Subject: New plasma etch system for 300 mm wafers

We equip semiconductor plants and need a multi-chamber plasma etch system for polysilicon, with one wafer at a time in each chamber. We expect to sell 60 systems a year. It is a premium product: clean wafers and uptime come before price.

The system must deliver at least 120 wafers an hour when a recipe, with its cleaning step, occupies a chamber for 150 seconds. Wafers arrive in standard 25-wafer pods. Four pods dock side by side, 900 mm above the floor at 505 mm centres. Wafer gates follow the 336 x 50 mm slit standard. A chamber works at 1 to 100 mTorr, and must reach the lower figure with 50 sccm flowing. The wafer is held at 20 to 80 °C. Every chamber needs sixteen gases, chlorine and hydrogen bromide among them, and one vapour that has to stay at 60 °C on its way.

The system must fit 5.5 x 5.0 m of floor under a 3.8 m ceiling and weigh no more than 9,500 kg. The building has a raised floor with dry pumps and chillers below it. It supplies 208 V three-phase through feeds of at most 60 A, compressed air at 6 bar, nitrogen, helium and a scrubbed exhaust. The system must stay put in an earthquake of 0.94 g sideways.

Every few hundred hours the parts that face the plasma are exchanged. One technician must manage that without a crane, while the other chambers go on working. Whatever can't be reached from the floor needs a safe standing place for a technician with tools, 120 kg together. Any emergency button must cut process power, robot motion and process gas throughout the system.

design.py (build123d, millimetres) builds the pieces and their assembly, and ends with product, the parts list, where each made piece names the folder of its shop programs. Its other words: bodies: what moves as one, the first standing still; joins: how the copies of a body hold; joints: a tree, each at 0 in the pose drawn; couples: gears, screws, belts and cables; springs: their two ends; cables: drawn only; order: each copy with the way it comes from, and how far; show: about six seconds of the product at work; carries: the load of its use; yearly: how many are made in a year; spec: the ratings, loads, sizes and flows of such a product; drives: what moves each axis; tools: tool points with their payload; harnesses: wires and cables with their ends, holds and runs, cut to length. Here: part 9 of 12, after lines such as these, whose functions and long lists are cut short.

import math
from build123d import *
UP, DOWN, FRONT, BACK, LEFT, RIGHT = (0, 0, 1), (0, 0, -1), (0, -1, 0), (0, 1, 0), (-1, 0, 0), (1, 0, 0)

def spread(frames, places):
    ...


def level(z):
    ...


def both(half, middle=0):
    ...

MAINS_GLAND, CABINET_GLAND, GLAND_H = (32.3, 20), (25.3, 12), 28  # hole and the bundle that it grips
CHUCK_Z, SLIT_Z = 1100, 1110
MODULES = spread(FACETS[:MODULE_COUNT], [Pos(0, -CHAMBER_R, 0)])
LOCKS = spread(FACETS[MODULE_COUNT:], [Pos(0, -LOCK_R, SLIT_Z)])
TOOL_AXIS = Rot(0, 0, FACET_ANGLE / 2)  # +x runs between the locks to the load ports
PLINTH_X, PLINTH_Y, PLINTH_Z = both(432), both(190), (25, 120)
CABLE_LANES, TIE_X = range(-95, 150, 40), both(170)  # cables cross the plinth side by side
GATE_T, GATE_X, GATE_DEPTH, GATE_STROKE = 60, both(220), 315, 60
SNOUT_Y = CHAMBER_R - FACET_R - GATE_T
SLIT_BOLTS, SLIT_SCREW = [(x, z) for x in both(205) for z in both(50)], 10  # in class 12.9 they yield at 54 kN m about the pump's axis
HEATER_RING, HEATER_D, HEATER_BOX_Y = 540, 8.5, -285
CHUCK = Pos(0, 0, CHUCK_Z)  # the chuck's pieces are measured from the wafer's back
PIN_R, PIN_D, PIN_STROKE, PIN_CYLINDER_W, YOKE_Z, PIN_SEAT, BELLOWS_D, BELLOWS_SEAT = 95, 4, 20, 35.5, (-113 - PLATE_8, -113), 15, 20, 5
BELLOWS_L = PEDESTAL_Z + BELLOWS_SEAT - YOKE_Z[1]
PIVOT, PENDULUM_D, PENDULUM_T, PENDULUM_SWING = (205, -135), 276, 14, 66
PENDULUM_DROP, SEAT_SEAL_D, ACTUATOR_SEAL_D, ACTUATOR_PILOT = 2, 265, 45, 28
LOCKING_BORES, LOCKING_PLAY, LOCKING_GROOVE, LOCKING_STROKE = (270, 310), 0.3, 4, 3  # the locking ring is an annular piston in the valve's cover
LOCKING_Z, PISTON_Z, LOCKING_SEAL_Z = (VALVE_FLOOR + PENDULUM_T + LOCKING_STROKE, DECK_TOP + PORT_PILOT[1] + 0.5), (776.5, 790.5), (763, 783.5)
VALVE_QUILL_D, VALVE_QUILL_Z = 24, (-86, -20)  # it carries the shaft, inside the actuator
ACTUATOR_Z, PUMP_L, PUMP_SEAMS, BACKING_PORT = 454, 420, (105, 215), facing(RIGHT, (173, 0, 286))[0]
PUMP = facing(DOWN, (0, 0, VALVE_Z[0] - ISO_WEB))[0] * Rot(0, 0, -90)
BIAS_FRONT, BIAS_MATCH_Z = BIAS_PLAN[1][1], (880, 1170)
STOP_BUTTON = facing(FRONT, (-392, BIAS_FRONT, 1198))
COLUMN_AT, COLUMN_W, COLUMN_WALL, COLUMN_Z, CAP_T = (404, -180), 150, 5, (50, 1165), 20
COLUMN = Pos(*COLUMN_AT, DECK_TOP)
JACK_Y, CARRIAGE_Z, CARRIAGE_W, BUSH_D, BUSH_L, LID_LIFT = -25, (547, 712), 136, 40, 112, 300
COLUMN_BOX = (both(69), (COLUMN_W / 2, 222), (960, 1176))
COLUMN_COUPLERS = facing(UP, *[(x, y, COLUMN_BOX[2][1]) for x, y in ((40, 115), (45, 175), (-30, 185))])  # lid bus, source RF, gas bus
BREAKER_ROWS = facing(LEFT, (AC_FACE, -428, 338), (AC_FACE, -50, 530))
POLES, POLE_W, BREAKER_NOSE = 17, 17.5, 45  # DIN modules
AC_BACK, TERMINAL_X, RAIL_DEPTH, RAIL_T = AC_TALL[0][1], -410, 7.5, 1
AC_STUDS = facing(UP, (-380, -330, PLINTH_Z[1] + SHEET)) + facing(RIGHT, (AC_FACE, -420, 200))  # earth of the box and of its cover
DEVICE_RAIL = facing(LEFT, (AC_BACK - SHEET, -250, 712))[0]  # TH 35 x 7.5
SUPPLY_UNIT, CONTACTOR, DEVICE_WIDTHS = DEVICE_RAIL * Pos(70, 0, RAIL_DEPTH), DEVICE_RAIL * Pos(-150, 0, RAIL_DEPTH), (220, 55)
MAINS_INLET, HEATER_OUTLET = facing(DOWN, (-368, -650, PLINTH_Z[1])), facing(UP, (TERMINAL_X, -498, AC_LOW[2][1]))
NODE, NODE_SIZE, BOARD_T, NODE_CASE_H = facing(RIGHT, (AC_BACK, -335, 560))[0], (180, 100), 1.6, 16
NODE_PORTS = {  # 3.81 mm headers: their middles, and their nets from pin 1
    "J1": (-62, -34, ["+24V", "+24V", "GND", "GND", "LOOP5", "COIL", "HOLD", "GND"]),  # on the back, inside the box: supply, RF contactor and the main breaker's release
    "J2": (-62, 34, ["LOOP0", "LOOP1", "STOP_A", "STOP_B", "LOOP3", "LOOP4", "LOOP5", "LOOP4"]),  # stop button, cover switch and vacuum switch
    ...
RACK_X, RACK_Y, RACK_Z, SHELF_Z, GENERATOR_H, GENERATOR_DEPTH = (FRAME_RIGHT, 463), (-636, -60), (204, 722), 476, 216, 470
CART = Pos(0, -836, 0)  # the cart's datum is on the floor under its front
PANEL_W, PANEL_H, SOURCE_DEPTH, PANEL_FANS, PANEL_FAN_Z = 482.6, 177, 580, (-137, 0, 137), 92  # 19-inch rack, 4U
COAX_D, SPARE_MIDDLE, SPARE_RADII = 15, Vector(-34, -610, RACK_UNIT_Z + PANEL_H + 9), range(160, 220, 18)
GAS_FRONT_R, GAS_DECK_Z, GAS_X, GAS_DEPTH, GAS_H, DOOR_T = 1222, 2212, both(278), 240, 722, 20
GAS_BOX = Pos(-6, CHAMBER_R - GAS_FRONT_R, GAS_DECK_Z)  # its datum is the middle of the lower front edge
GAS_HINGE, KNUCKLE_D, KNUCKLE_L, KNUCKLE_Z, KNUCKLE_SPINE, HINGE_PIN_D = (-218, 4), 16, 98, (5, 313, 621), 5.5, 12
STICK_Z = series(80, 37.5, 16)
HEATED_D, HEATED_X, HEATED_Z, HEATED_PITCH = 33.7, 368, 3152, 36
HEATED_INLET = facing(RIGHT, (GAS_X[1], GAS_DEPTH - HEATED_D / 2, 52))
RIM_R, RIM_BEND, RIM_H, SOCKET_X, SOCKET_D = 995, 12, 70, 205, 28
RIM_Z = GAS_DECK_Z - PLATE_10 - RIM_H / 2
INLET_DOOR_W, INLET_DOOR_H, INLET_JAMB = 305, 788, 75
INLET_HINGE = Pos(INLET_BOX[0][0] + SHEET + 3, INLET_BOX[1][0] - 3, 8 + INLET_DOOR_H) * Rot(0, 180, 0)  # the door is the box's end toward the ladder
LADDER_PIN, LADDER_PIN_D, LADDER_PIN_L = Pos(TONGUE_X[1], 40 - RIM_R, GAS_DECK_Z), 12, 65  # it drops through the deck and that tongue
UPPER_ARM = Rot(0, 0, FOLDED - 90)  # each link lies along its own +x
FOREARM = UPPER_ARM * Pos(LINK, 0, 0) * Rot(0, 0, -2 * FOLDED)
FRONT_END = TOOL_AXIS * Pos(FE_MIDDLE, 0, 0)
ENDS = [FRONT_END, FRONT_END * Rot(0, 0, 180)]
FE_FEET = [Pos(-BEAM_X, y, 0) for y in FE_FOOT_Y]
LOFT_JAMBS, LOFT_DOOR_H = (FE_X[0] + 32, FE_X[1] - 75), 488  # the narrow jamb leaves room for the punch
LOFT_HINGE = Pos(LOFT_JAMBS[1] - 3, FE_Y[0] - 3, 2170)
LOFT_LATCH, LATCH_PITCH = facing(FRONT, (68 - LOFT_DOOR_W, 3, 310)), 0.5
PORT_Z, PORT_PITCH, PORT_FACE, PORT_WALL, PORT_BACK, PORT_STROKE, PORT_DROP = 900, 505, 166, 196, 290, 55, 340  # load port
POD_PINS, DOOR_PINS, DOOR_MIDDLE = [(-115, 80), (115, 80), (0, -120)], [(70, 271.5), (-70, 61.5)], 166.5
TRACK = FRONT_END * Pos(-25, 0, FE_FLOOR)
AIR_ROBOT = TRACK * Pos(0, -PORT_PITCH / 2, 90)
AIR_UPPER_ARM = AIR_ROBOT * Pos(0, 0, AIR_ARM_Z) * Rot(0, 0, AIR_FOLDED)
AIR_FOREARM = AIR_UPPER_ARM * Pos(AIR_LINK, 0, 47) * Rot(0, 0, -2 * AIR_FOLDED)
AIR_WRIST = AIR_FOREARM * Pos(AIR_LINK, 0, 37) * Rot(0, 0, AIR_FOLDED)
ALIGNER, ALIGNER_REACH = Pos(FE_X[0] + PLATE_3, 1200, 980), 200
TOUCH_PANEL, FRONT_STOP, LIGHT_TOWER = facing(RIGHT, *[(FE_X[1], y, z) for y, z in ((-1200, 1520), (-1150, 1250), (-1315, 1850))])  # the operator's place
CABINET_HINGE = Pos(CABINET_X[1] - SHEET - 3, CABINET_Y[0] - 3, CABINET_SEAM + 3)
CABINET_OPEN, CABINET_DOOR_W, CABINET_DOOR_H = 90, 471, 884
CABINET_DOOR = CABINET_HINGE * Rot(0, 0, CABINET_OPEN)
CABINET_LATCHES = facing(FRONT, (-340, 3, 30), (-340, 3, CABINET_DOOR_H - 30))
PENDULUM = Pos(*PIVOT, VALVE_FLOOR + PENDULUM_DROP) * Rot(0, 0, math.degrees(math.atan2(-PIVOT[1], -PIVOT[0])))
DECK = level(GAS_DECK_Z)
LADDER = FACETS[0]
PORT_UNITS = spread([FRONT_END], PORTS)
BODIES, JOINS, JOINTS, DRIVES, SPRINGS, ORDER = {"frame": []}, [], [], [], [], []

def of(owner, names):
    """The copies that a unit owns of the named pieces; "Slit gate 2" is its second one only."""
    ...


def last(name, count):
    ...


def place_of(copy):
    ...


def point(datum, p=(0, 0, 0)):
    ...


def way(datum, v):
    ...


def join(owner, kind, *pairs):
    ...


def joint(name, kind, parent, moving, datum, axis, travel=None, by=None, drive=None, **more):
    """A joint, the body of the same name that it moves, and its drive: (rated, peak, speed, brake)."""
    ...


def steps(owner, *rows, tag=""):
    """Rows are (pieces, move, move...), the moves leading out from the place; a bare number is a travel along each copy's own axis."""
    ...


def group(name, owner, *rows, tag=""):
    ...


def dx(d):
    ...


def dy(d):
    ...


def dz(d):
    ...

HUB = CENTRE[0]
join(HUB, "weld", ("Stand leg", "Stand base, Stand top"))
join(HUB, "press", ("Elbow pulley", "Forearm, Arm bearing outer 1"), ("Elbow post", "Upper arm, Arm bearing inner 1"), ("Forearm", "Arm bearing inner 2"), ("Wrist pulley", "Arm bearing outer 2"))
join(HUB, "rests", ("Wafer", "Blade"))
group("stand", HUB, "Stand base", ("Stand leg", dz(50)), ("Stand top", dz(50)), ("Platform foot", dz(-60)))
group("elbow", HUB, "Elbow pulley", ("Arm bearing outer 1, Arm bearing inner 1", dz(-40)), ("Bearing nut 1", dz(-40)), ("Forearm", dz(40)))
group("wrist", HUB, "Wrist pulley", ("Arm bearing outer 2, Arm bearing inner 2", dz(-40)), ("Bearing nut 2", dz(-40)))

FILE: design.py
ORDER += steps(HUB, "@stand", ("Transfer controller", dz(15), dy(-1000)),
               ("Transfer chamber", dz(300)), ("Stand screw 1, Stand screw 3", dz(-60), dx(1400)), ("Stand screw 2, Stand screw 4", dz(-60), dy(1400)), ("Drive seal", dz(-20)),
               ("Robot drive, Robot drive quill, Robot outer shaft, Robot inner shaft", dz(-150), dy(-1200)),
               ("Upper arm", dz(250)), ("Shoulder screw", 250), ("Sun pulley", dz(250)), ("Sun screw", 250), ("@elbow", dz(250)), ("Elbow post", dz(250)), ("Elbow screw", 250), ("Upper band", "threaded"),
               ("@wrist", dz(250)), ("Bearing cap", dz(250)), ("Forearm band", "threaded"),
               ("Upper arm cover", dz(2), way(UPPER_ARM, dx(-70)), way(UPPER_ARM, dy(-260)), dz(250)), ("Forearm cover", way(FOREARM, dx(-70)), dz(250)), ("Arm cover screw", 250),
               ("Wrist plate", dz(250)), ("Wrist screw", 250), ("Pumping valve", dz(-50), way(TOOL_AXIS, dx(1200))),
               ("Blade", dz(250)), ("Blade screw", 250), ("Wafer", dz(250)), ("Transfer seal", dz(50)), ("Transfer lid", dz(100)), *[(f"Hoist actuator {k}, Hoist actuator rod {k}", dz(50)) for k in (1, 2)],
               ("Hatch seal", dz(50)), ("Transfer hatch", dz(100)), ("Hatch screw", 100), ("Deck post", dz(200)))
for n, lock in enumerate(LOCKS, 1):
    for k, side in enumerate(("inner", "outer"), 1):
        joint(f"lock {n} {side} gate", "slide", "frame", of(lock, f"Slit gate {k}"), place_of(*of(lock, f"Slit gate {k}")) * Pos(0, GATE_T / 2, 0), DOWN, (0, GATE_STROKE), of(lock, f"Slit valve {k}, Slit gate {k}"), (900, 900, 100, False))
    ORDER += steps(lock, ("Slit valve 1, Slit gate 1", dy(-200)), ("Load lock", dy(-200)), ("Slit screw", 120), ("Lock seal", dz(100)), ("Lock lid", dz(100)), ("Lock lid screw", 100),
                   ("Slit valve 2, Slit gate 2", dy(-200)), ("Lock tunnel", dy(-200)), ("Tunnel screw", 300), ("Pumping valve", dz(-400), dy(-900)))

# Process modules
for n, m in enumerate(MODULES, 1):
    tag = f" {n}"
    # Frames and racks are arc welded; covers are TIG and spot welded
    join(m, "weld", ("Plinth", "Frame rail, Frame side"), ("Frame deck", "Frame side"), ("Pin yoke", "Pin bellows"), ("Coil housing", "Lift arm"), ("Column", "Column box"),
         ("Match floor", "Match front, Match back"), ("Match front", "Match handle, Match back"), ("Match back", "Duct elbow"),
         ("Bias cover", "Cover handle, Hood"), ("Breaker box", "Breaker box nose, Device rail, Earth stud 1"), ("Breaker cover", "Earth stud 2"), ("Rack frame", "Rack bearer, Rack shelf, Rack duct"),
         ("Rack shelf", "Rack bearer"), ("Cart shell", "Cart floor"))
    join(m, "snap", ("Main breaker", "Breaker box nose"), ("RF contactor", "Device rail"), ("Control supply", "Device rail"), ("Node case", "Breaker box"),
         ("Match fan", "Match front"), ("Hood fan", "Hood"), ("Bias fan", "Bias cover"), ("Mains gland", "Breaker box nose"), ("Breaker box", "Outlet grommet"))
    join(m, "braze", ("Cooling base", "Cooling plate"))
    join(m, "glue", ("Cooling plate", "Chuck plate, Helium plug"), ("Pin yoke", "Lift pin"), ("Wall heater", "Chamber body"), ("Lift carriage", "Ball bush"))
    join(m, "press", ("Pendulum plate", "Valve shaft"), ("RF post", "Cooling base"))
    join(m, "solder", ("Outer coil", "Tuning capacitor 1, End capacitor"), ("Inner coil", "Tuning capacitor 2"), ("RF strap", "Tuning capacitor, Match input"))
    join(m, "clamp", ("Backing clamp", "Turbo pump, Foreline valve"))
    join(m, "rests", ("Liner", "Chamber body"), ("Edge ring", "Cooling plate"))
    joint("lid" + tag, "slide", "frame", of(m, "Lift actuator rod, Lift carriage, Ball bush, Arm screw, Lift arm, Hoist buttons, Coil housing, Top ring, Window seal, Window, Gas injector, Injector seal, Gas line, Gas line seal, Slotted shield, "
          "Coil frame, Outer coil, Inner coil, Coil screw, Match floor, Tie rod, Lid post, Match front, Match back, Match lid, Match lid screw, Match handle, Tuning capacitor, End capacitor, Match input, RF strap, Duct elbow, Match fan"),
          m * COLUMN * Pos(0, JACK_Y, CARRIAGE_Z[0]), UP, (0, LID_LIFT), of(m, "Lift actuator, Lift actuator rod"), (2500, 3000, 8, True))
    joint("pins" + tag, "slide", "frame", of(m, "Pin cylinder rod, Pin yoke, Lift pin, Pin bellows"), m * CHUCK * level(YOKE_Z[0]), UP, (0, PIN_STROKE), of(m, "Pin cylinder, Pin cylinder rod"), (188, 188, 40, False))
    joint("gate" + tag, "slide", "frame", of(m, "Slit gate"), m * Pos(0, SNOUT_Y + GATE_T / 2, SLIT_Z), DOWN, (0, GATE_STROKE), of(m, "Slit valve, Slit gate"), (900, 900, 100, False))
    joint("pendulum seat" + tag, "slide", "frame", of(m, "Valve quill"), m * PENDULUM * level(VALVE_QUILL_Z[1]), DOWN, (0, PENDULUM_DROP), of(m, "Valve actuator, Valve quill"), (200, 300, 4, True))
    joint("pendulum" + tag, "hinge", "pendulum seat" + tag, of(m, "Valve shaft, Pendulum plate"), m * PENDULUM, UP, (0, PENDULUM_SWING), of(m, "Valve quill, Valve shaft"), (12, 18, 90, False))
    joint("locking ring" + tag, "slide", "frame", of(m, "Locking ring, Sleeve seal, Piston seal"), m * level(PISTON_Z[0]), DOWN, (0, LOCKING_STROKE), of(m, "Valve cover, Locking ring"), (12700, 12700, 10, False),
          after={"pendulum seat" + tag: PENDULUM_DROP})
    joint("turbo" + tag, "hinge", "frame", of(m, "Turbo rotor"), m * PUMP * level(250), UP, None, of(m, "Turbo pump, Turbo rotor"), (0.2, 0.4, 189000, False))
    joint("stop button" + tag, "slide", "frame", of(m, "Stop button head"), m * STOP_BUTTON[0], DOWN, (0, 5), holds_by=of(m, "Stop button, Stop button head"))
    SPRINGS += [{"copy": copy, "from": ["pins" + tag, point(place_of(copy))], "to": ["frame", point(place_of(copy), dz(BELLOWS_L))]} for copy in of(m, "Pin bellows")]
    SPRINGS.append({"copy": of(m, "Locking spring")[0], "from": ["locking ring" + tag, point(m, dz(PISTON_Z[1]))], "to": ["frame", point(m, dz(LOCKING_Z[1]))]})
    group("frame", m, "Plinth", ("Frame rail", dz(-150)), ("Frame side", dz(50)), ("Frame deck", dz(50)), ("Anchored foot, Levelling foot", dz(-120)), tag=tag)
    group("yoke", m, "Pin yoke", ("Pin bellows", dz(30)), ("Lift pin", dz(120)), tag=tag)
    group("pedestal", m, "Cooling base", ("Cooling plate", dz(30)), ("Helium plug", dz(30)), ("Chuck plate", dz(30)), ("RF post", dz(-30)), ("Pedestal seal", dz(-20)), tag=tag)
    group("chuck", m, "Chuck bowl", ("Pin cylinder, Pin cylinder rod", dz(350)), ("@yoke", dz(350)), ("Bowl seal", dz(200)), ("Chuck insulator", dz(200)),
          ("@pedestal", dz(200)), ("Chuck screw", 200), ("RF rod", 400), ("Coupling plate", dy(-60)), tag=tag)
    group("locking ring", m, "Locking ring", ("Sleeve seal", dz(-60)), ("Piston seal", dz(40)), tag=tag)
    group("valve", m, "Valve body", ("Valve actuator, Valve quill, Valve shaft", dz(-80)), ("Seat seal", dz(100)),
          ("Pendulum plate", dz(100)), ("Valve seal", dz(20)), ("Valve cover", dz(30)), ("Valve cover screw", 60), ("@locking ring", dz(100)), ("Locking spring", dz(30)), ("Port seal", dz(20)), tag=tag)
    group("column", m, "Column", ("Column box", dy(50)), ("Lid switch", 50), tag=tag)
    group("carriage", m, "Lift carriage", ("Ball bush", 150), tag=tag)
    group("housing", m, "Coil housing", ("Lift arm", dx(50)), ("Hoist buttons", dy(-50)), tag=tag)
    group("match", m, "Match floor", ("Match front", dz(50)), ("Match back", dz(300)), ("Match handle", dy(-50)), ("Duct elbow", dx(50)),
          ("Tuning capacitor", dz(320)), ("End capacitor", dz(-100)), ("Outer coil, Inner coil", dz(-100)), ("Coil screw", 320), ("Match input", dz(10), dy(26), dz(310)), ("RF strap", dz(320)), ("Match fan", dy(60), dz(250)), tag=tag)
    group("injector", m, "Gas line", ("Gas line seal", dz(-30)), ("Gas injector", dz(-50)), ("Injector seal", dz(-60)), tag=tag)
    group("lid", m, "Top ring", ("Window seal", dz(60)), ("Window", dz(60)), tag=tag)
    group("bias cover", m, "Bias cover", ("Cover handle", dz(20)), ("Hood", dz(50)), ("Hood fan 1", dy(400)), ("Hood fan 2", dx(-40), dy(300)),
          ("Stop button, Stop button head", 80), ("Stop button nut", -400), ("Bias fan", dx(-40), dz(-250)), tag=tag)
    group("breaker box", m, "Breaker box", ("Breaker box nose", dy(-50)), ("Earth stud 1", dz(20), dx(-200)), ("Device rail", 200), ("Main breaker", 80), ("RF contactor, Control supply", 200), ("Node board", 50), ("Node case", 50),
          ("Mains gland, Outlet grommet", 30), tag=tag)
    group("chamber", m, "Chamber body", ("Wall heater", dz(-50)), tag=tag)
    group("breaker cover", m, "Breaker cover", ("Earth stud 2", 80), tag=tag)
    group("rack", m, "Rack frame", ("Rack shelf", dx(200)), ("Rack bearer", dy(700)), ("Rack duct", dx(-50)), tag=tag)
    group("cart", m, "Cart shell", ("Cart floor", dy(700)), ("Castor", dz(-100)), ("Source generator", dy(-700)), tag=tag)
    group("module", m, "@frame", ("@chamber", dz(100)), ("Chamber screw 1, Chamber screw 2", dz(-60), dy(-600)), ("Chamber screw 3", dz(-60), dy(600)),
          ("@valve", dz(-40), dy(-900)), ("Valve screw", dz(-160), dy(900)), ("Centring ring", dz(-250), dy(-900)),
          ("Turbo pump, Turbo rotor", dz(-30), dy(700)), ("Backing ring", dy(200)), ("Foreline valve", dy(200)), ("Backing clamp", "opened"),
          ("Door seal", dy(-30)), ("@chuck", dy(-900)), ("Door screw", 400), ("Edge ring", dz(250)), ("Liner", dz(250)), ("Lid seal", dz(30)),
          *[("Wafer", dz(250))] * len(of(m, "Wafer")), ("Guide post", dz(500)), ("Column foot", dz(500)), ("Guide rod", dz(600)), ("Lift actuator, Lift actuator rod", dz(1200)),
          ("@carriage", dz(700)), ("@column", dz(1200)), ("Column cap", dz(50)), ("Cap screw", 60), ("@lid", dz(800)), ("Slotted shield", dz(800)), ("@housing", dz(80), dy(-1000)), ("Arm screw", 400),
          ("@injector", dz(800)), ("Coil frame", dz(800)), ("@match", dz(800)), ("Tie rod, Lid post", 800), ("Match lid", dz(300)), ("Match lid screw", 300),
          ("Bias match", dy(-400)), ("@bias cover", dz(-1), dy(-500)), ("Bias cover screw", 60),
          ("Pressure gauge", 300), ("Spectrometer", dx(-300)), ("Helium controller", dx(-300)),
          ("@breaker box", dx(-300)), ("Breaker box screw", dz(40), dx(-200)), ("Stay screw 1", 250), ("Breaker row", 250), ("Heater controller", dz(15), dy(-300)),
          ("@breaker cover", dx(-100)), ("Breaker cover screw", 50), ("@rack", dy(-700)), ("Rack screw", dz(120), dx(200)), ("Stay screw 2", 250),
          ("Bias generator, Low frequency generator", dy(-600)), tag=tag)
    ORDER += steps(m, ("Slit valve, Slit gate", dy(-800)), ("@module", dy(-1500)),
                   *[(f"Slit screw {k}", dy(-103), dx(math.copysign(100, x)), dy(30), dz(1200)) for k, (x, _) in enumerate(SLIT_BOLTS, 1)], ("@cart", dy(-800)), tag=tag)

# Overhead deck and gas boxes
join(HUB, "weld", ("Gas deck", "Plenum wall, Plenum front"), ("Plenum top", "Plenum wall, Plenum front"), ("Gas inlet base", "Gas inlet box, Gas inlet back"),
     ("Inlet hinge", "Gas inlet back"), ("Inlet hinge leaf", "Gas inlet cover"))
join(HUB, "snap", ("Gas door latch", "Gas inlet cover"))
join(None, "weld", ("Gas ring", "Gas panel, Inlet valve bank"))  # purged full-penetration welds: set on at the tails, orbital at the tees
HEATED = [(name, n) for n in (1, 2) for name in ("Long", "Middle", "Short")]  # the line that serves each module
JOINS += [[f"Gas panel-{k}", f"{name} heated line-{n}", "weld"] for k, (name, n) in enumerate(HEATED, 1)]  # orbital butt welds beside the gas boxes
group("deck", HUB, "Gas deck", ("Plenum wall", dz(50)), ("Plenum front", dz(1200)), ("Plenum top", dz(150)))
ORDER += steps(HUB, ("@deck", dz(300)), ("Deck screw", 1300))
for n, m in enumerate(MODULES, 1):
    tag = f" {n}"
    join(m, "weld", ("Gas box", "Gas box base, Line post"), ("Gas door", "Hinge knuckle"), ("Gas box base", "Hinge pin"))
    join(m, "glue", ("Gas door", "Gas door pane"))
    join(m, "snap", ("Gas door latch", "Gas door"))
    joint("gas door" + tag, "hinge", "frame", of(m, "Gas door, Gas door pane, Hinge knuckle, Gas door latch"), m * GAS_BOX * Pos(*GAS_HINGE, GAS_H / 2), DOWN, (0, 130), holds_by="hand")
    group("gas door", m, "Gas door", ("Hinge knuckle", dx(-30)), ("Gas door pane", dy(50)), ("Gas door latch", 50), tag=tag)
    group("gas box", m, "Gas box base", ("Gas box", dz(30)), tag=tag)
    ORDER += steps(m, ("@gas box", dy(-800)), ("Gas box screw", 1300), tag=tag)
for name, n in HEATED[::-1]:
    ORDER += steps(HUB, (f"{name} heated line {n}", dz(1300)))
ORDER += steps(None, ("Line post", dz(600)))
for n, m in enumerate(MODULES, 1):  # the panels go in once the boxes' seams are made
    ORDER += steps(m, ("Gas panel", dy(-8), dx(-24), dy(-95), dx(-22), dy(-1200)), ("Pilot valve bank", dx(15), dy(-1200)), ("@gas door", dy(-1000)), ("Hinge pin", dz(1100)), tag=f" {n}")
    if n == 1:
        ORDER += steps(HUB, *[(f"Gas ring {k + 1}", way(m, dy(6)), dz(1300)) for k in range(len(STICK_Z))])
ORDER += steps(HUB, *[(f"{name} heater jacket {n}", "wound") for name, n in HEATED[::-1]])
joint("inlet door", "hinge", "frame", of(HUB, "Gas inlet cover, Inlet hinge leaf, Gas door latch"), TOOL_AXIS * DECK * INLET_HINGE * level(INLET_DOOR_H / 2), UP, (0, 83), holds_by="hand")
group("inlet door", HUB, "Gas inlet cover", ("Inlet hinge leaf, Inlet hinge", way(TOOL_AXIS, dx(-30))))
group("gas inlet", HUB, "Gas inlet base", ("Gas inlet back", dz(30)), ("@inlet door", way(TOOL_AXIS, dy(-50))), ("Inlet valve bank", way(TOOL_AXIS, dx(400))), ("Gas inlet box", dz(850)), ("Gas door latch", 50))
ORDER += steps(HUB, ("@gas inlet", way(TOOL_AXIS, dx(800))), ("Gas box screw", 1300))

# Front end
join(None, "weld", ("Front end post", "Front end floor, Front end roof"), ("Back wall", "Front end post 1, Front end post 4, Buffer cover"), ("Port wall", "Front end post 2, Front end post 3"),
     ("Front end floor", "Floor beam, Port mullion, Cabinet upright, Back wall, Port wall"), ("Front end roof", "Port mullion, Cabinet upright"), ("Port wall", "Port mullion"),
     ("Front end roof", "Filter loft side"), ("Loft hinge 1", "Filter loft side 2"), ("Loft hinge 2", "Filter loft side 1"), ("Loft hinge leaf", "Filter loft door"),
     ("Cabinet hinge", "Power cabinet"), ("Cabinet hinge leaf", "Cabinet door"))
join(FRONT_END, "snap", ("Power buttons", "Cabinet door"), ("Touch panel", "Port wall"), ("Roof grommet", "Front end roof"),
     ("Power cabinet", "Cabinet gland, Cable way grommet, Dead front keeper, Blanking plate"))
join(FRONT_END, "weld", ("Power cabinet", "Device rail, Earth stud 1, Earth stud 3"), ("Dead front", "Earth stud 2"), ("Cabinet lower panel", "Earth stud 4"))
join(FRONT_END, "snap", ("Drive contactor, Safety controller, Control supply", "Device rail 1"), ("System computer, Network switch", "Device rail 2"))
join(None, "glue", ("Buffer cover", "Buffer pane"), ("Dead front", "Lamp strip"))
join(None, "rests", ("Fan filter unit", "Front end roof"), ("Pod", "Port stage 2"), ("Pod door", "Port door 2"))
for n, end in enumerate(ENDS, 1):
    joint(f"loft door {n}", "hinge", "frame", of(end, "Filter loft door, Loft hinge leaf, Latch barrel 1"), end * LOFT_HINGE * level(LOFT_DOOR_H / 2), UP, (0, 180), holds_by="hand", after={f"loft latch {n}": 90})
    joint(f"loft latch {n}", "hinge", f"loft door {n}", of(end, "Latch knob 1, Long latch cam"), end * LOFT_HINGE * LOFT_LATCH[0], UP, (0, 90), holds_by=of(end, "Latch barrel 1, Latch knob 1"))
joint("cabinet door", "hinge", "frame", of(None, "Cabinet door, Power buttons, Cabinet hinge leaf, Latch barrel 3, Latch barrel 4"), FRONT_END * CABINET_HINGE * level(CABINET_DOOR_H / 2), UP, (-CABINET_OPEN, 90), holds_by="hand")
for n, latch in enumerate(CABINET_LATCHES, 1):
    joint(f"cabinet latch {n}", "hinge", "cabinet door", of(None, f"Latch knob {n + 2}, Short latch cam {n}"), FRONT_END * CABINET_DOOR * latch, (UP, DOWN)[n - 1], (0, 90), holds_by=of(None, f"Latch barrel {n + 2}, Latch knob {n + 2}"))
for n, port in enumerate(PORT_UNITS, 1):
    joint(f"port {n} dock", "slide", "frame", of(port, "Port stage, Pod"), port * level(-30), FRONT, (0, 70), of(port, "Load port, Port stage"), (120, 120, 70, False))
    joint(f"port {n} lift", "slide", "frame", of(port, "Port lift"), port * Pos(0, 272, -420), DOWN, (0, PORT_DROP), of(port, "Load port, Port lift"), (200, 290, 150, True), after={f"port {n} door": PORT_STROKE})
    joint(f"port {n} door", "slide", f"port {n} lift", of(port, "Port door, Pod door"), port * Pos(0, 250, DOOR_MIDDLE), BACK, (0, PORT_STROKE), of(port, "Port lift, Port door"), (120, 120, 70, False))
joint("track", "slide", "frame", of(TRACK, "Track carriage, Air robot base"), AIR_ROBOT * level(-40), BACK, (-530, 1035), of(TRACK, "Track, Track carriage"), (300, 900, 1000, False))
joint("air robot lift", "slide", "track", of(TRACK, "Air robot column"), AIR_ROBOT * level(500), UP, (-180, 120), of(TRACK, "Air robot base, Air robot column"), (600, 1500, 300, True))
# The controller moves shoulder, elbow and wrist together, which keeps blade and wafer between the walls
joint("air robot shoulder", "hinge", "air robot lift", of(TRACK, "Air robot upper arm"), AIR_UPPER_ARM, UP, (-270, 270), of(TRACK, "Air robot column, Air robot upper arm"), (20, 50, 180, False))
joint("air robot elbow", "hinge", "air robot shoulder", of(TRACK, "Air robot forearm"), AIR_FOREARM, UP, (0, 200), of(TRACK, "Air robot upper arm, Air robot forearm"), (8, 20, 360, False))
joint("air robot wrist", "hinge", "air robot elbow", of(TRACK, "Air robot wrist, Blade, Blade screw"), AIR_WRIST, UP, (-180, 90), of(TRACK, "Air robot forearm, Air robot wrist"), (3, 8, 360, False))
joint("aligner", "hinge", "frame", of(None, "Aligner chuck"), FRONT_END * ALIGNER * Pos(ALIGNER_REACH, 0, 85), UP, None, of(None, "Aligner, Aligner chuck"), (0.3, 0.5, 360, False))
joint("front stop button", "slide", "frame", of(FRONT_END, "Stop button head"), FRONT_END * FRONT_STOP, DOWN, (0, 5), holds_by=of(FRONT_END, "Stop button, Stop button head"))
for n, end in enumerate(ENDS, 1):
    group(f"loft door {n}", end, "Filter loft door", ("Loft hinge leaf, Loft hinge", dx(30)))
group("cabinet door", None, "Cabinet door", ("Cabinet hinge leaf, Cabinet hinge", dy(30)), ("Latch barrel 3, Latch knob 3", 40), ("Latch barrel 4, Latch knob 4", 40), ("Short latch cam", -30), ("Power buttons", 40))
group("cabinet", FRONT_END, "Power cabinet", ("Device rail, Earth stud 1, Earth stud 3", 200), ("Cabinet gland, Blanking plate", 30), ("Isolator", 200))
group("dead front", FRONT_END, "Dead front", ("Earth stud 2, Lamp strip", dy(50)))
group("lower panel", None, "Cabinet lower panel", ("Earth stud 4", 60), ("Isolator handle", 40))
group("air robot", TRACK, "Track, Track carriage", ("Air robot base, Air robot column, Air robot upper arm, Air robot forearm, Air robot wrist", dz(50)), ("Blade", dz(20)), ("Blade screw", 30))
group("front end", None, "Front end floor", ("Floor beam", dz(-50)), ("Front end post, Port mullion, Cabinet upright", dz(50)), ("Back wall", dx(-50)), ("Port wall", dx(50)), ("Front end roof", dz(50)), ("Filter loft side", dz(50)), ("Buffer cover", dx(-50)),
      ("Buffer pane", dx(5), dy(45), dz(5), dx(150), dy(-400)),
      ("@loft door 1", dy(-100)), ("Long latch cam 1", dx(100), dy(40), dz(300)), ("Latch barrel 1, Latch knob 1", 60),
      ("@loft door 2", dy(100)), ("Long latch cam 2", dx(-100), dy(-40), dz(300)), ("Latch barrel 2, Latch knob 2", 60), (last("Platform foot", 2 * len(FE_FEET)), dz(-50)), ("Roof grommet", dz(600)), ("Fan filter unit", dz(600)),
      *[(f"Load port {n}, Port stage {n}, Port lift {n}, Port door {n}", dx(700)) for n in range(1, 5)],
      ("Front end controller", dz(15), dy(2900)), ("@air robot", dz(15), dy(2600)),
      ("Aligner, Aligner chuck", dx(100), dy(500)), ("Aligner screw", 300), ("Panel switch", dz(15), dy(200)),
      ("Light tower", 100), ("Touch panel", 100), (last("Stop button", 1) + ", " + last("Stop button head", 1), 80), (last("Stop button nut", 1), -300),
      ("End panel, Service panel 1", dy(-100)), ("Access panel, Service panel 2", dy(100)), ("Panel screw", 100), ("@cabinet", dy(-100)), ("Cabinet screw", 250), ("Cable way grommet", 250),
      (last("Control supply", 1), dy(-12), dz(40), dy(-250)), ("Drive contactor, Safety controller, System computer, Network switch", 250),
      (last("Breaker row", 2), 250), ("@dead front", dy(-100)), ("Dead front keeper", 50), ("@lower panel", dy(-200)), ("Thumb screw", 100), ("@cabinet door", dy(-100)))
group("pod", None, "Pod", ("Pod door", dx(-50)))
ORDER += steps(None, ("@front end", dx(1000)))
ORDER.append({"put": ["@pod"], "path": [dz(15), way(FRONT_END, dx(800))], "aside": {"Port door-2": way(FRONT_END, dx(-PORT_STROKE))}})

# Ladder
join(LADDER, "weld", ("Ladder stile", "Tread, Handrail, Ladder gusset"), ("Handrail", "Rail post, Cross rail, Platform, Ladder gusset, Rail boss, Ladder hook"))
join(LADDER, "press", ("Ladder stile", "Ladder shoe"), ("Handrail 1", "Rail plug 1, Rail plug 2"), ("Handrail 2", "Rail plug 3, Rail plug 4"))
joint("ladder", "slide", "frame", of(LADDER, "Ladder stile, Handrail, Rail post, Cross rail, Tread, Platform, Ladder gusset, Rail boss, Ladder hook, Ladder shoe, Rail plug"), LADDER * Pos(SOCKET_X, -RIM_R, RIM_Z), FRONT, (0, 2500),
      loose=True, after={"ladder pin": LADDER_PIN_L + 5})
joint("ladder pin", "slide", "frame", of(LADDER, "Ladder pin"), LADDER * LADDER_PIN, UP, (0, LADDER_PIN_L + 5), loose=True)
group("ladder", LADDER, "Platform", ("Handrail 1", dx(-50)), ("Handrail 2", dx(50)), ("Cross rail", dy(800)), ("Rail post", dy(800)), ("Ladder stile", dz(-50)), ("Tread", dy(-500)), ("Ladder gusset", dy(500)),
      ("Rail boss", 30), ("Ladder hook", dy(200)), ("Ladder shoe", dz(-60)), ("Rail plug", 30))
ORDER += steps(LADDER, ("@ladder", dy(-1500)), ("Ladder pin", dz(80), dx(60), dy(-900)))

# ---------------------------------------------------------------- Cables, hoses and ducts
# Supplies, from the building: 208 V three-phase, 60 A to each module's main breaker and 25 A to the cabinet's isolator; air at 6 bar; helium; nitrogen; coolant; foreline; exhaust.
# A module's lower breaker row feeds the heater controller (18 A behind a 20 A breaker: the wall's 14.4 A on L1-L2, chuck and line jacket on L2-L3), the turbo pump (4 A) and the
#   24 V supply (3 A), both on L1-L3, and the RF contactor; behind that, the upper row feeds the three-phase generators: source 16 A behind 20 A, bias 8 A each behind 10 A.
#   The fullest line carries 51 A. Earth goes from the feed's stud to both rows' earth terminals.
# The bias match's pilot valves work the lift pins and the pendulum valve's locking ring, which its spring shuts if the air fails.
# A module's interlock loop: LOOP0, stop button, LOOP1, lid switch, LOOP2, match lid switch, LOOP3, bias cover switch, LOOP4, vacuum switch, LOOP5.
#   LOOP5 feeds the RF contactor's coil, the generators' interlock inputs and the relay of the gas panel's valves.
# The node board fuses five 24 V branches, each with the CAN bus: bias match and heater controller, gauges, valves and turbo pump, lid, and gas panel. A sixth bus goes from
#   generator to generator. The board drives the lid actuator while a hoist button is held. Each module's CAN bus ends in 120 ohms on the board and in its own port of the transfer controller.
# Power cabinet: the lower breaker row feeds the fan filter units, the 24 V supply and the drive contactor; behind that, the upper row feeds the transfer controller
#   (vacuum robot, lid hoist, slit, pumping and gas inlet valves) and the front end controller (track, air robot, aligner, load ports, screen, light tower).
# Emergency off: the stop buttons' second contacts lie in one loop through both controllers to the safety controller. Once the door's on button is pressed, that holds in the
#   drive contactor and, by HOLD, the undervoltage releases of all six main breakers; so any button makes every module dead. The access panel's switch drops the drive contactor.
# The gas inlet valves stay open only while the transfer controller feeds them pilot air: emergency off, any gas box's door or exhaust switch and the gas detector shut all sixteen.
# The transfer lid's two actuators run in step, and only while the chamber is vented and the screen's button is held.
HARNESSES, DUCTS = [], []
MAINS_COLOURS = {"L1": "brown", "L2": "black", "L3": "grey", "N": "blue", "PE": "green-yellow"}
BUS_CABLE = "violet 4x0.5 screened cable", 6


def plug(owner, piece, by, at, out, leaves=None, unit=None, row=None, **more):
    end = {"on": piece and of(unit or owner, piece)[0], "by": by, "at": point(owner, at), "out": way(owner, out), "exit": leaves and way(owner, leaves), "row": row and way(owner, row), **more}
    return {key: value for key, value in end.items() if value}


def socket(piece, by, place, leaves=None):
    """A plug on a place's z axis."""
    return piece, by, place.position, place.z_axis.direction, leaves


def through_wall(owner, by, place, mate, leaves=None, inside=False, **more):
    """One of two plugs that meet in a wall's hole."""
    return plug(owner, *socket(None, by, place * Rot(180 * inside, 0, 0), leaves), mates=mate, **more)


def terminals(owner, piece, at, out, row=BACK, pitch=POLE_W):
    return plug(owner, piece, "ferrule", at, out, row=row, pitch=pitch)


def header(owner, reference, out=RIGHT):
    return {"board": of(owner, "Node board")[0], "ref": reference, "out": way(owner, out), "keyed": f"coding pins {reference}", "fitted_in_place": True}


def from_header(reference, z):
    """Out from the node board, then up or down to the height."""
    x, y, start = (NODE * Pos(*NODE_PORTS[reference][:2], 56)).position
    return (x, y, start), (x, y, z)


def hold(owner, at, along, **how):
    return {**how, "at": point(owner, at), "along": way(owner, along)}


def tape(owner, piece, at, along):
    return hold(owner, at, along, by="tape", on=of(owner, piece)[0])


def taped(owner, piece, points, along):
    """A dressed stretch with a hold at each point."""
    return [stop for at in points for stop in (tape(owner, piece, at, along), 0)]


def tie(owner, piece, at, along):
    return hold(owner, at, along, tie=of(owner, piece)[0])


def harness(owner, name, ends, runs, after=None, **conductors):
    """A run is a route and its options. Routes have ends by name, holds, a free length after each of these, and points to lead the cable by."""
    holds = []
    holds += (stop for route, _ in runs for stop in route if isinstance(stop, dict) and stop not in holds)
    entry = lambda stop: f"hold {holds.index(stop) + 1}" if isinstance(stop, dict) else stop if isinstance(stop, (int, str)) else point(owner, stop)
    HARNESSES.append({"name": name, "ends": {key: end if isinstance(end, dict) else plug(owner, *end) for key, end in ends.items()}, "holds": {entry(stop): stop for stop in holds},
                      "runs": [{"via": list(map(entry, route)), **options} for route, options in runs], **conductors, **({"after": after} if after else {})})


def cable(kind, d, first, second, load):
    """The load is the amps of a ready-made cable, or the cores of one that is made up here."""
    return {"kind": kind, "d": d, "from": first, "to": second, "cores" if isinstance(load, list) else "amps": load}


def lead(owner, name, kind, d, load, first, second, *route, after=None, **run):
    """One cable or hose from end to end."""
    harness(owner, name, {"a": first, "b": second}, [(["a", *route, "b"], run)], after, cables=[cable(kind, d, "a", "b", load)])


def mains_cores(nets, amps):
    return [[net, str(k), str(k), MAINS_COLOURS[net], amps * (net[0] == "L")] for k, net in enumerate(nets.split(), 1)]


def mains_wires(nets, mm2, amps):
    return [[net, f"a.{pin}", f"b.{pin}", f"{mm2} mm2 {colour} flex", load] for net, pin, _, colour, load in mains_cores(nets, amps)]


def link(owner, name, nets, mm2, amps, first, second, *route, after):
    """Single wires between two rows of terminals."""
    harness(owner, name, {"a": first, "b": second}, [(["a", 0, *route, "b"], {"dressed": True, "cover": "ties"})], after, wires=mains_wires(nets, mm2, amps))


def gland(owner, piece):
    return hold(owner, (owner.inverse() * place_of(*of(owner, piece)) * level(GLAND_H / 2)).position, UP, by=of(owner, piece)[0])


def on_stud(owner, n, out, second=False):
    place = owner.inverse() * place_of(*of(owner, f"Earth stud {n}")) * level(6 if second else 3)
    return plug(owner, f"Earth stud {n}", "ring M6", place.position, out, row=tuple(place.z_axis.direction))


def bond(owner, name, first, second, *route, after):
    """A cover's earth wire is long enough to lift the cover off."""
    harness(owner, name, {"a": first, "b": second}, [(["a", *route, "b"], {})], after, wires=[["PE", "a.1", "b.1", "4 mm2 green-yellow flex"]])


def node_cores(reference, first, *cores):
    """Cores (far pin, colour, amps) on a header's pins, from that of the first net on."""
    nets = NODE_PORTS[reference][2]
    return [[nets[k], str(k + 1), str(pin), colour, amps] for k, (pin, colour, amps) in enumerate(cores, nets.index(first))]


def bus_cores(reference, supply, amps, *interlock):
    """The M12 end has the pin order of CiA 303."""
    return node_cores(reference, supply, (2, "red", amps), (3, "black", amps), (4, "white", 0.1), (5, "blue", 0.1), *interlock)


def extended(cores):
    return [[net, pin, pin, *rest] for net, _, pin, *rest in cores]


def duct(d, finish, datum, *stops):
    DUCTS.append({"d": d, "finish": finish, "through": [[body, point(datum, p), way(datum, Vector(v).normalized())] for body, p, v in stops]})


def over_plinth(m, lane, d, across=True):
    """Down from the left frame side's window to a lane's first tie, and on to its second."""
    y, z = CABLE_LANES[lane], PLINTH_Z[1] + d / 2 + 0.5
    first, second = (tie(m, "Plinth", (x, y, z), RIGHT) for x in TIE_X)
    return [(-270, y, 215), (-222, y, z + 20), first, *(TIE_X[1] - TIE_X[0], second) * across]


def spare_coax(m):
    """The cable's tuned length lies coiled on the cart, taped down at every second turn."""
    route = []
    for r in SPARE_RADII:
        route.append(tape(m, "Source generator", SPARE_MIDDLE + (r, 0), FRONT))
        if r != SPARE_RADII[-1]:
            route.append(round(2 * math.pi * (2 * r + SPARE_RADII.step)))
            route += [SPARE_MIDDLE + Vector(r + SPARE_RADII.step * k / 16, 0, 55 * math.sin(math.pi * k / 16)).rotate(Axis.Z, -45 * k) for k in range(1, 16)]
    return route


RACK_BACK, SOURCE_BACK, COLUMN_BACK = RACK_Y[0] + GENERATOR_DEPTH, CART.position.Y + SOURCE_DEPTH, COLUMN_AT[1] + COLUMN_W / 2
LID_COUPLER, RF_COUPLER, GAS_COUPLER = spread([COLUMN], COLUMN_COUPLERS)

def wire_mains(m, tag):
    x, wired = TERMINAL_X, of(m, "Breaker row 2")[0]
    (low_in, low_out), (high_out, high_in) = (both(42, row.position.Z) for row in BREAKER_ROWS)
    low = lambda y: terminals(m, "Breaker row 1", (x, y, low_out), UP)
    high = lambda y: terminals(m, "Breaker row 2", (x, y, high_out), DOWN)
    (inlet_x, inlet_y, _), contactor, rail = MAINS_INLET[0].position, CONTACTOR.position.Y, DEVICE_RAIL.position.Z
    split, earth = hold(m, (inlet_x, inlet_y, 170), UP), (AC_STUDS[0] * level(3)).position
    harness(m, "Mains feed" + tag, {"a": plug(m, None, "open", (inlet_x, -400, 0), (0, -0.8, 0.6)), "b": terminals(m, "Main breaker", (inlet_x, inlet_y, 328), DOWN, RIGHT, 14),
                                    "earth": on_stud(m, 1, FRONT)},
            [(["a", 0, (inlet_x, -440, 30), (inlet_x, inlet_y, 30), gland(m, "Mains gland"), 0, split], {"dressed": True, "cover": "sleeve"}), ([split, 0, "b"], {"dressed": True}),
             ([split, 0, (inlet_x, inlet_y, 200), (earth.X, -600, 200), (earth.X, -540, 126), tape(m, "Breaker box", (earth.X, -400, 126), BACK), 0, "earth"], {"dressed": True})], wired,
            wires=[*mains_wires("L1 L2 L3 N", 16, 51), ["PE", "a.5", "earth.1", "16 mm2 green-yellow flex"]])
    link(m, "Main earth" + tag, "PE", 16, 0, on_stud(m, 1, BACK, True), terminals(m, "Breaker row 1", (x, -290, low_in), DOWN), (earth.X, -255, earth.Z + 5), (earth.X, -255, 180), (x, -290, 235), after=wired)
    link(m, "Row earth" + tag, "PE", 10, 0, terminals(m, "Breaker row 1", (-395, -287, low_out), UP), terminals(m, "Breaker row 2", (-395, -185, high_out), DOWN), (-395, -287, 434), (-395, -185, 434), after=wired)
    bond(m, "Cover earth" + tag, terminals(m, "Breaker row 1", (x, -330, low_in), DOWN), on_stud(m, 2, BACK), 190, (-385, -310, 190), after=wired)
    link(m, "Main link" + tag, "L1 L2 L3 N", 16, 51, terminals(m, "Main breaker", (inlet_x, -628, 385), BACK, RIGHT, 14), terminals(m, "Breaker row 1", (x, -480, low_in), DOWN),
         (inlet_x, -597, 385), (inlet_x, -597, 230), (x, -480, 230), after=wired)
    link(m, "Heater feed" + tag, "L1 L2 L3 PE", 4, 18, low(HEATER_OUTLET[0].position.Y), terminals(m, "Heater controller", HEATER_OUTLET[0].position, DOWN, pitch=6), after=of(m, "Heater controller")[0])
    link(m, "Control feed" + tag, "L1 L3 PE", 1.5, 3, low(-410), terminals(m, "Control supply", (x, -410, rail - 62), DOWN, pitch=7.5), after=wired)
    link(m, "Contactor feed" + tag, "L1 L2 L3", 10, 32, low(-358), terminals(m, "RF contactor", (-395, contactor, rail + 62.5), UP),
         (x, -358, 610), (-395, -175, 610), (-395, -175, 822), (-395, contactor, 822), after=wired)
    link(m, "RF feed" + tag, "L1 L2 L3", 10, 32, terminals(m, "RF contactor", (-400, contactor, rail - 62.5), DOWN), terminals(m, "Breaker row 2", (-400, contactor, high_in), UP), after=wired)
    source, turbo, low_frequency, bias = CABLE_LANES[1:5]
    lead(m, "Source mains" + tag, "black 4x2.5 cable", 9.6, mains_cores("L1 L2 L3 PE", 16), high(source), ("Source generator", "M23 6", (-175, SOURCE_BACK, 240), BACK),
         520, (x, source, 270), (AC_BACK, source, 235), *over_plinth(m, 1, 9.6, False), 380, (-70, source, 160), (-100, -110, 220), after=wired)
    lead(m, "Turbo supply" + tag, "black 3x1.5 cable", 8, mains_cores("L1 L3 PE", 4), low(-305), ("Turbo pump", "M17 4", (60, turbo, PUMP.position.Z - PUMP_L), DOWN),
         840, (x, -265, 450), (x, -215, 300), (x, -100, 200), (-385, turbo, 225), (AC_BACK, turbo, 235), *over_plinth(m, 2, 8, False), 268, (10, turbo, 135), after=wired)
    for name, lane, y, z, length in (("Low frequency", 3, low_frequency, 240, 390), ("Bias", 4, bias, 520, 660)):
        lead(m, f"{name} mains" + tag, "black 4x1.5 cable", 8, mains_cores("L1 L2 L3 PE", 8), high(55 * lane - 150), (f"{name} generator", "M23 6", (410, RACK_BACK, z), BACK),
             525, (x, y, 270), (AC_BACK, y, 235), *over_plinth(m, lane, 8), length, (290, y, 215), (400, y - 20, z - 20), after=wired)
    lead(m, "Wall heater supply" + tag, "black heater cable with thermocouple pair", 9, 14.4, ("Wall heater", "lead", (0, HEATER_BOX_Y - 22, 790), FRONT), ("Heater controller", "M12 power", (-375, -545, 700), UP),
         600, (0, -480, 790), (-100, -545, 790), (-330, -545, 795))
    lead(m, "Chuck heater supply" + tag, "grey heater cable", 8, 5, ("Heater controller", "M12 power", (-375, -490, 700), UP), ("Bias match", "M12 power", (-375, -490, BIAS_MATCH_Z[0]), DOWN), 89)
    lead(m, "Heater bus" + tag, "grey bus cable", 6, 0.1, ("Heater controller", "M12 5", (-392, -515, 700), UP), ("Bias match", "M12 5", (-392, -515, BIAS_MATCH_Z[0]), DOWN), 0, dressed=True)
    jacket, x = "{} heater jacket-{}".format(*HEATED[MODULES.index(m)]), COLUMN_AT[0] - 22
    on_rack, on_column = lambda y: tape(m, "Rack frame", (x, y, RACK_Z[1] + 3.5), BACK), lambda z: tape(m, "Column", (x, COLUMN_BACK + 3.5, z), UP)
    under, box, socket_y = BIAS_MATCH_Z[0] - 3.5, COLUMN_AT[1] + COLUMN_BOX[1][1] + 3.5, (GAS_BOX * HEATED_INLET[0]).position.Y
    lead(m, "Jacket supply" + tag, "black heater cable with thermocouple pair", 6, 0.4, ("Heater controller", "M12 power", (-375, -580, 700), UP),
         {**plug(m, None, "lead", (HEATED_X + HEATED_D / 2, socket_y, GAS_DECK_Z + 140), RIGHT), "on": jacket, "after": jacket},
         0, (-375, -580, 840), (-230, -520, 840), (-110, -485, under), *taped(m, "Bias match", [(u, -485, under) for u in (-60, 60)], RIGHT), (110, -485, under), (230, -400, under),
         (x, -400, 800), (x, -400, RACK_Z[1] + 3.5), on_rack(-330), 0, on_rack(-200), 0, (x, -10, RACK_Z[1] + 3.5), (x, -10, 940), (x, COLUMN_BACK + 3.5, 1020), on_column(1080), 0, on_column(1340), 0, on_column(1580), 0,
         (x, COLUMN_BACK + 3.5, 1620), (x, box, 1720), *taped(m, "Column box", [(x, box, z) for z in (1790, 1950)], UP), (x, box, 1990), (450, 90, 2040), (450, 170, 2110), (450, 170, 2230), (450, socket_y, 2290), (450, socket_y, GAS_DECK_Z + 140),
         after=of(m, "Bias generator")[0], dressed=True)
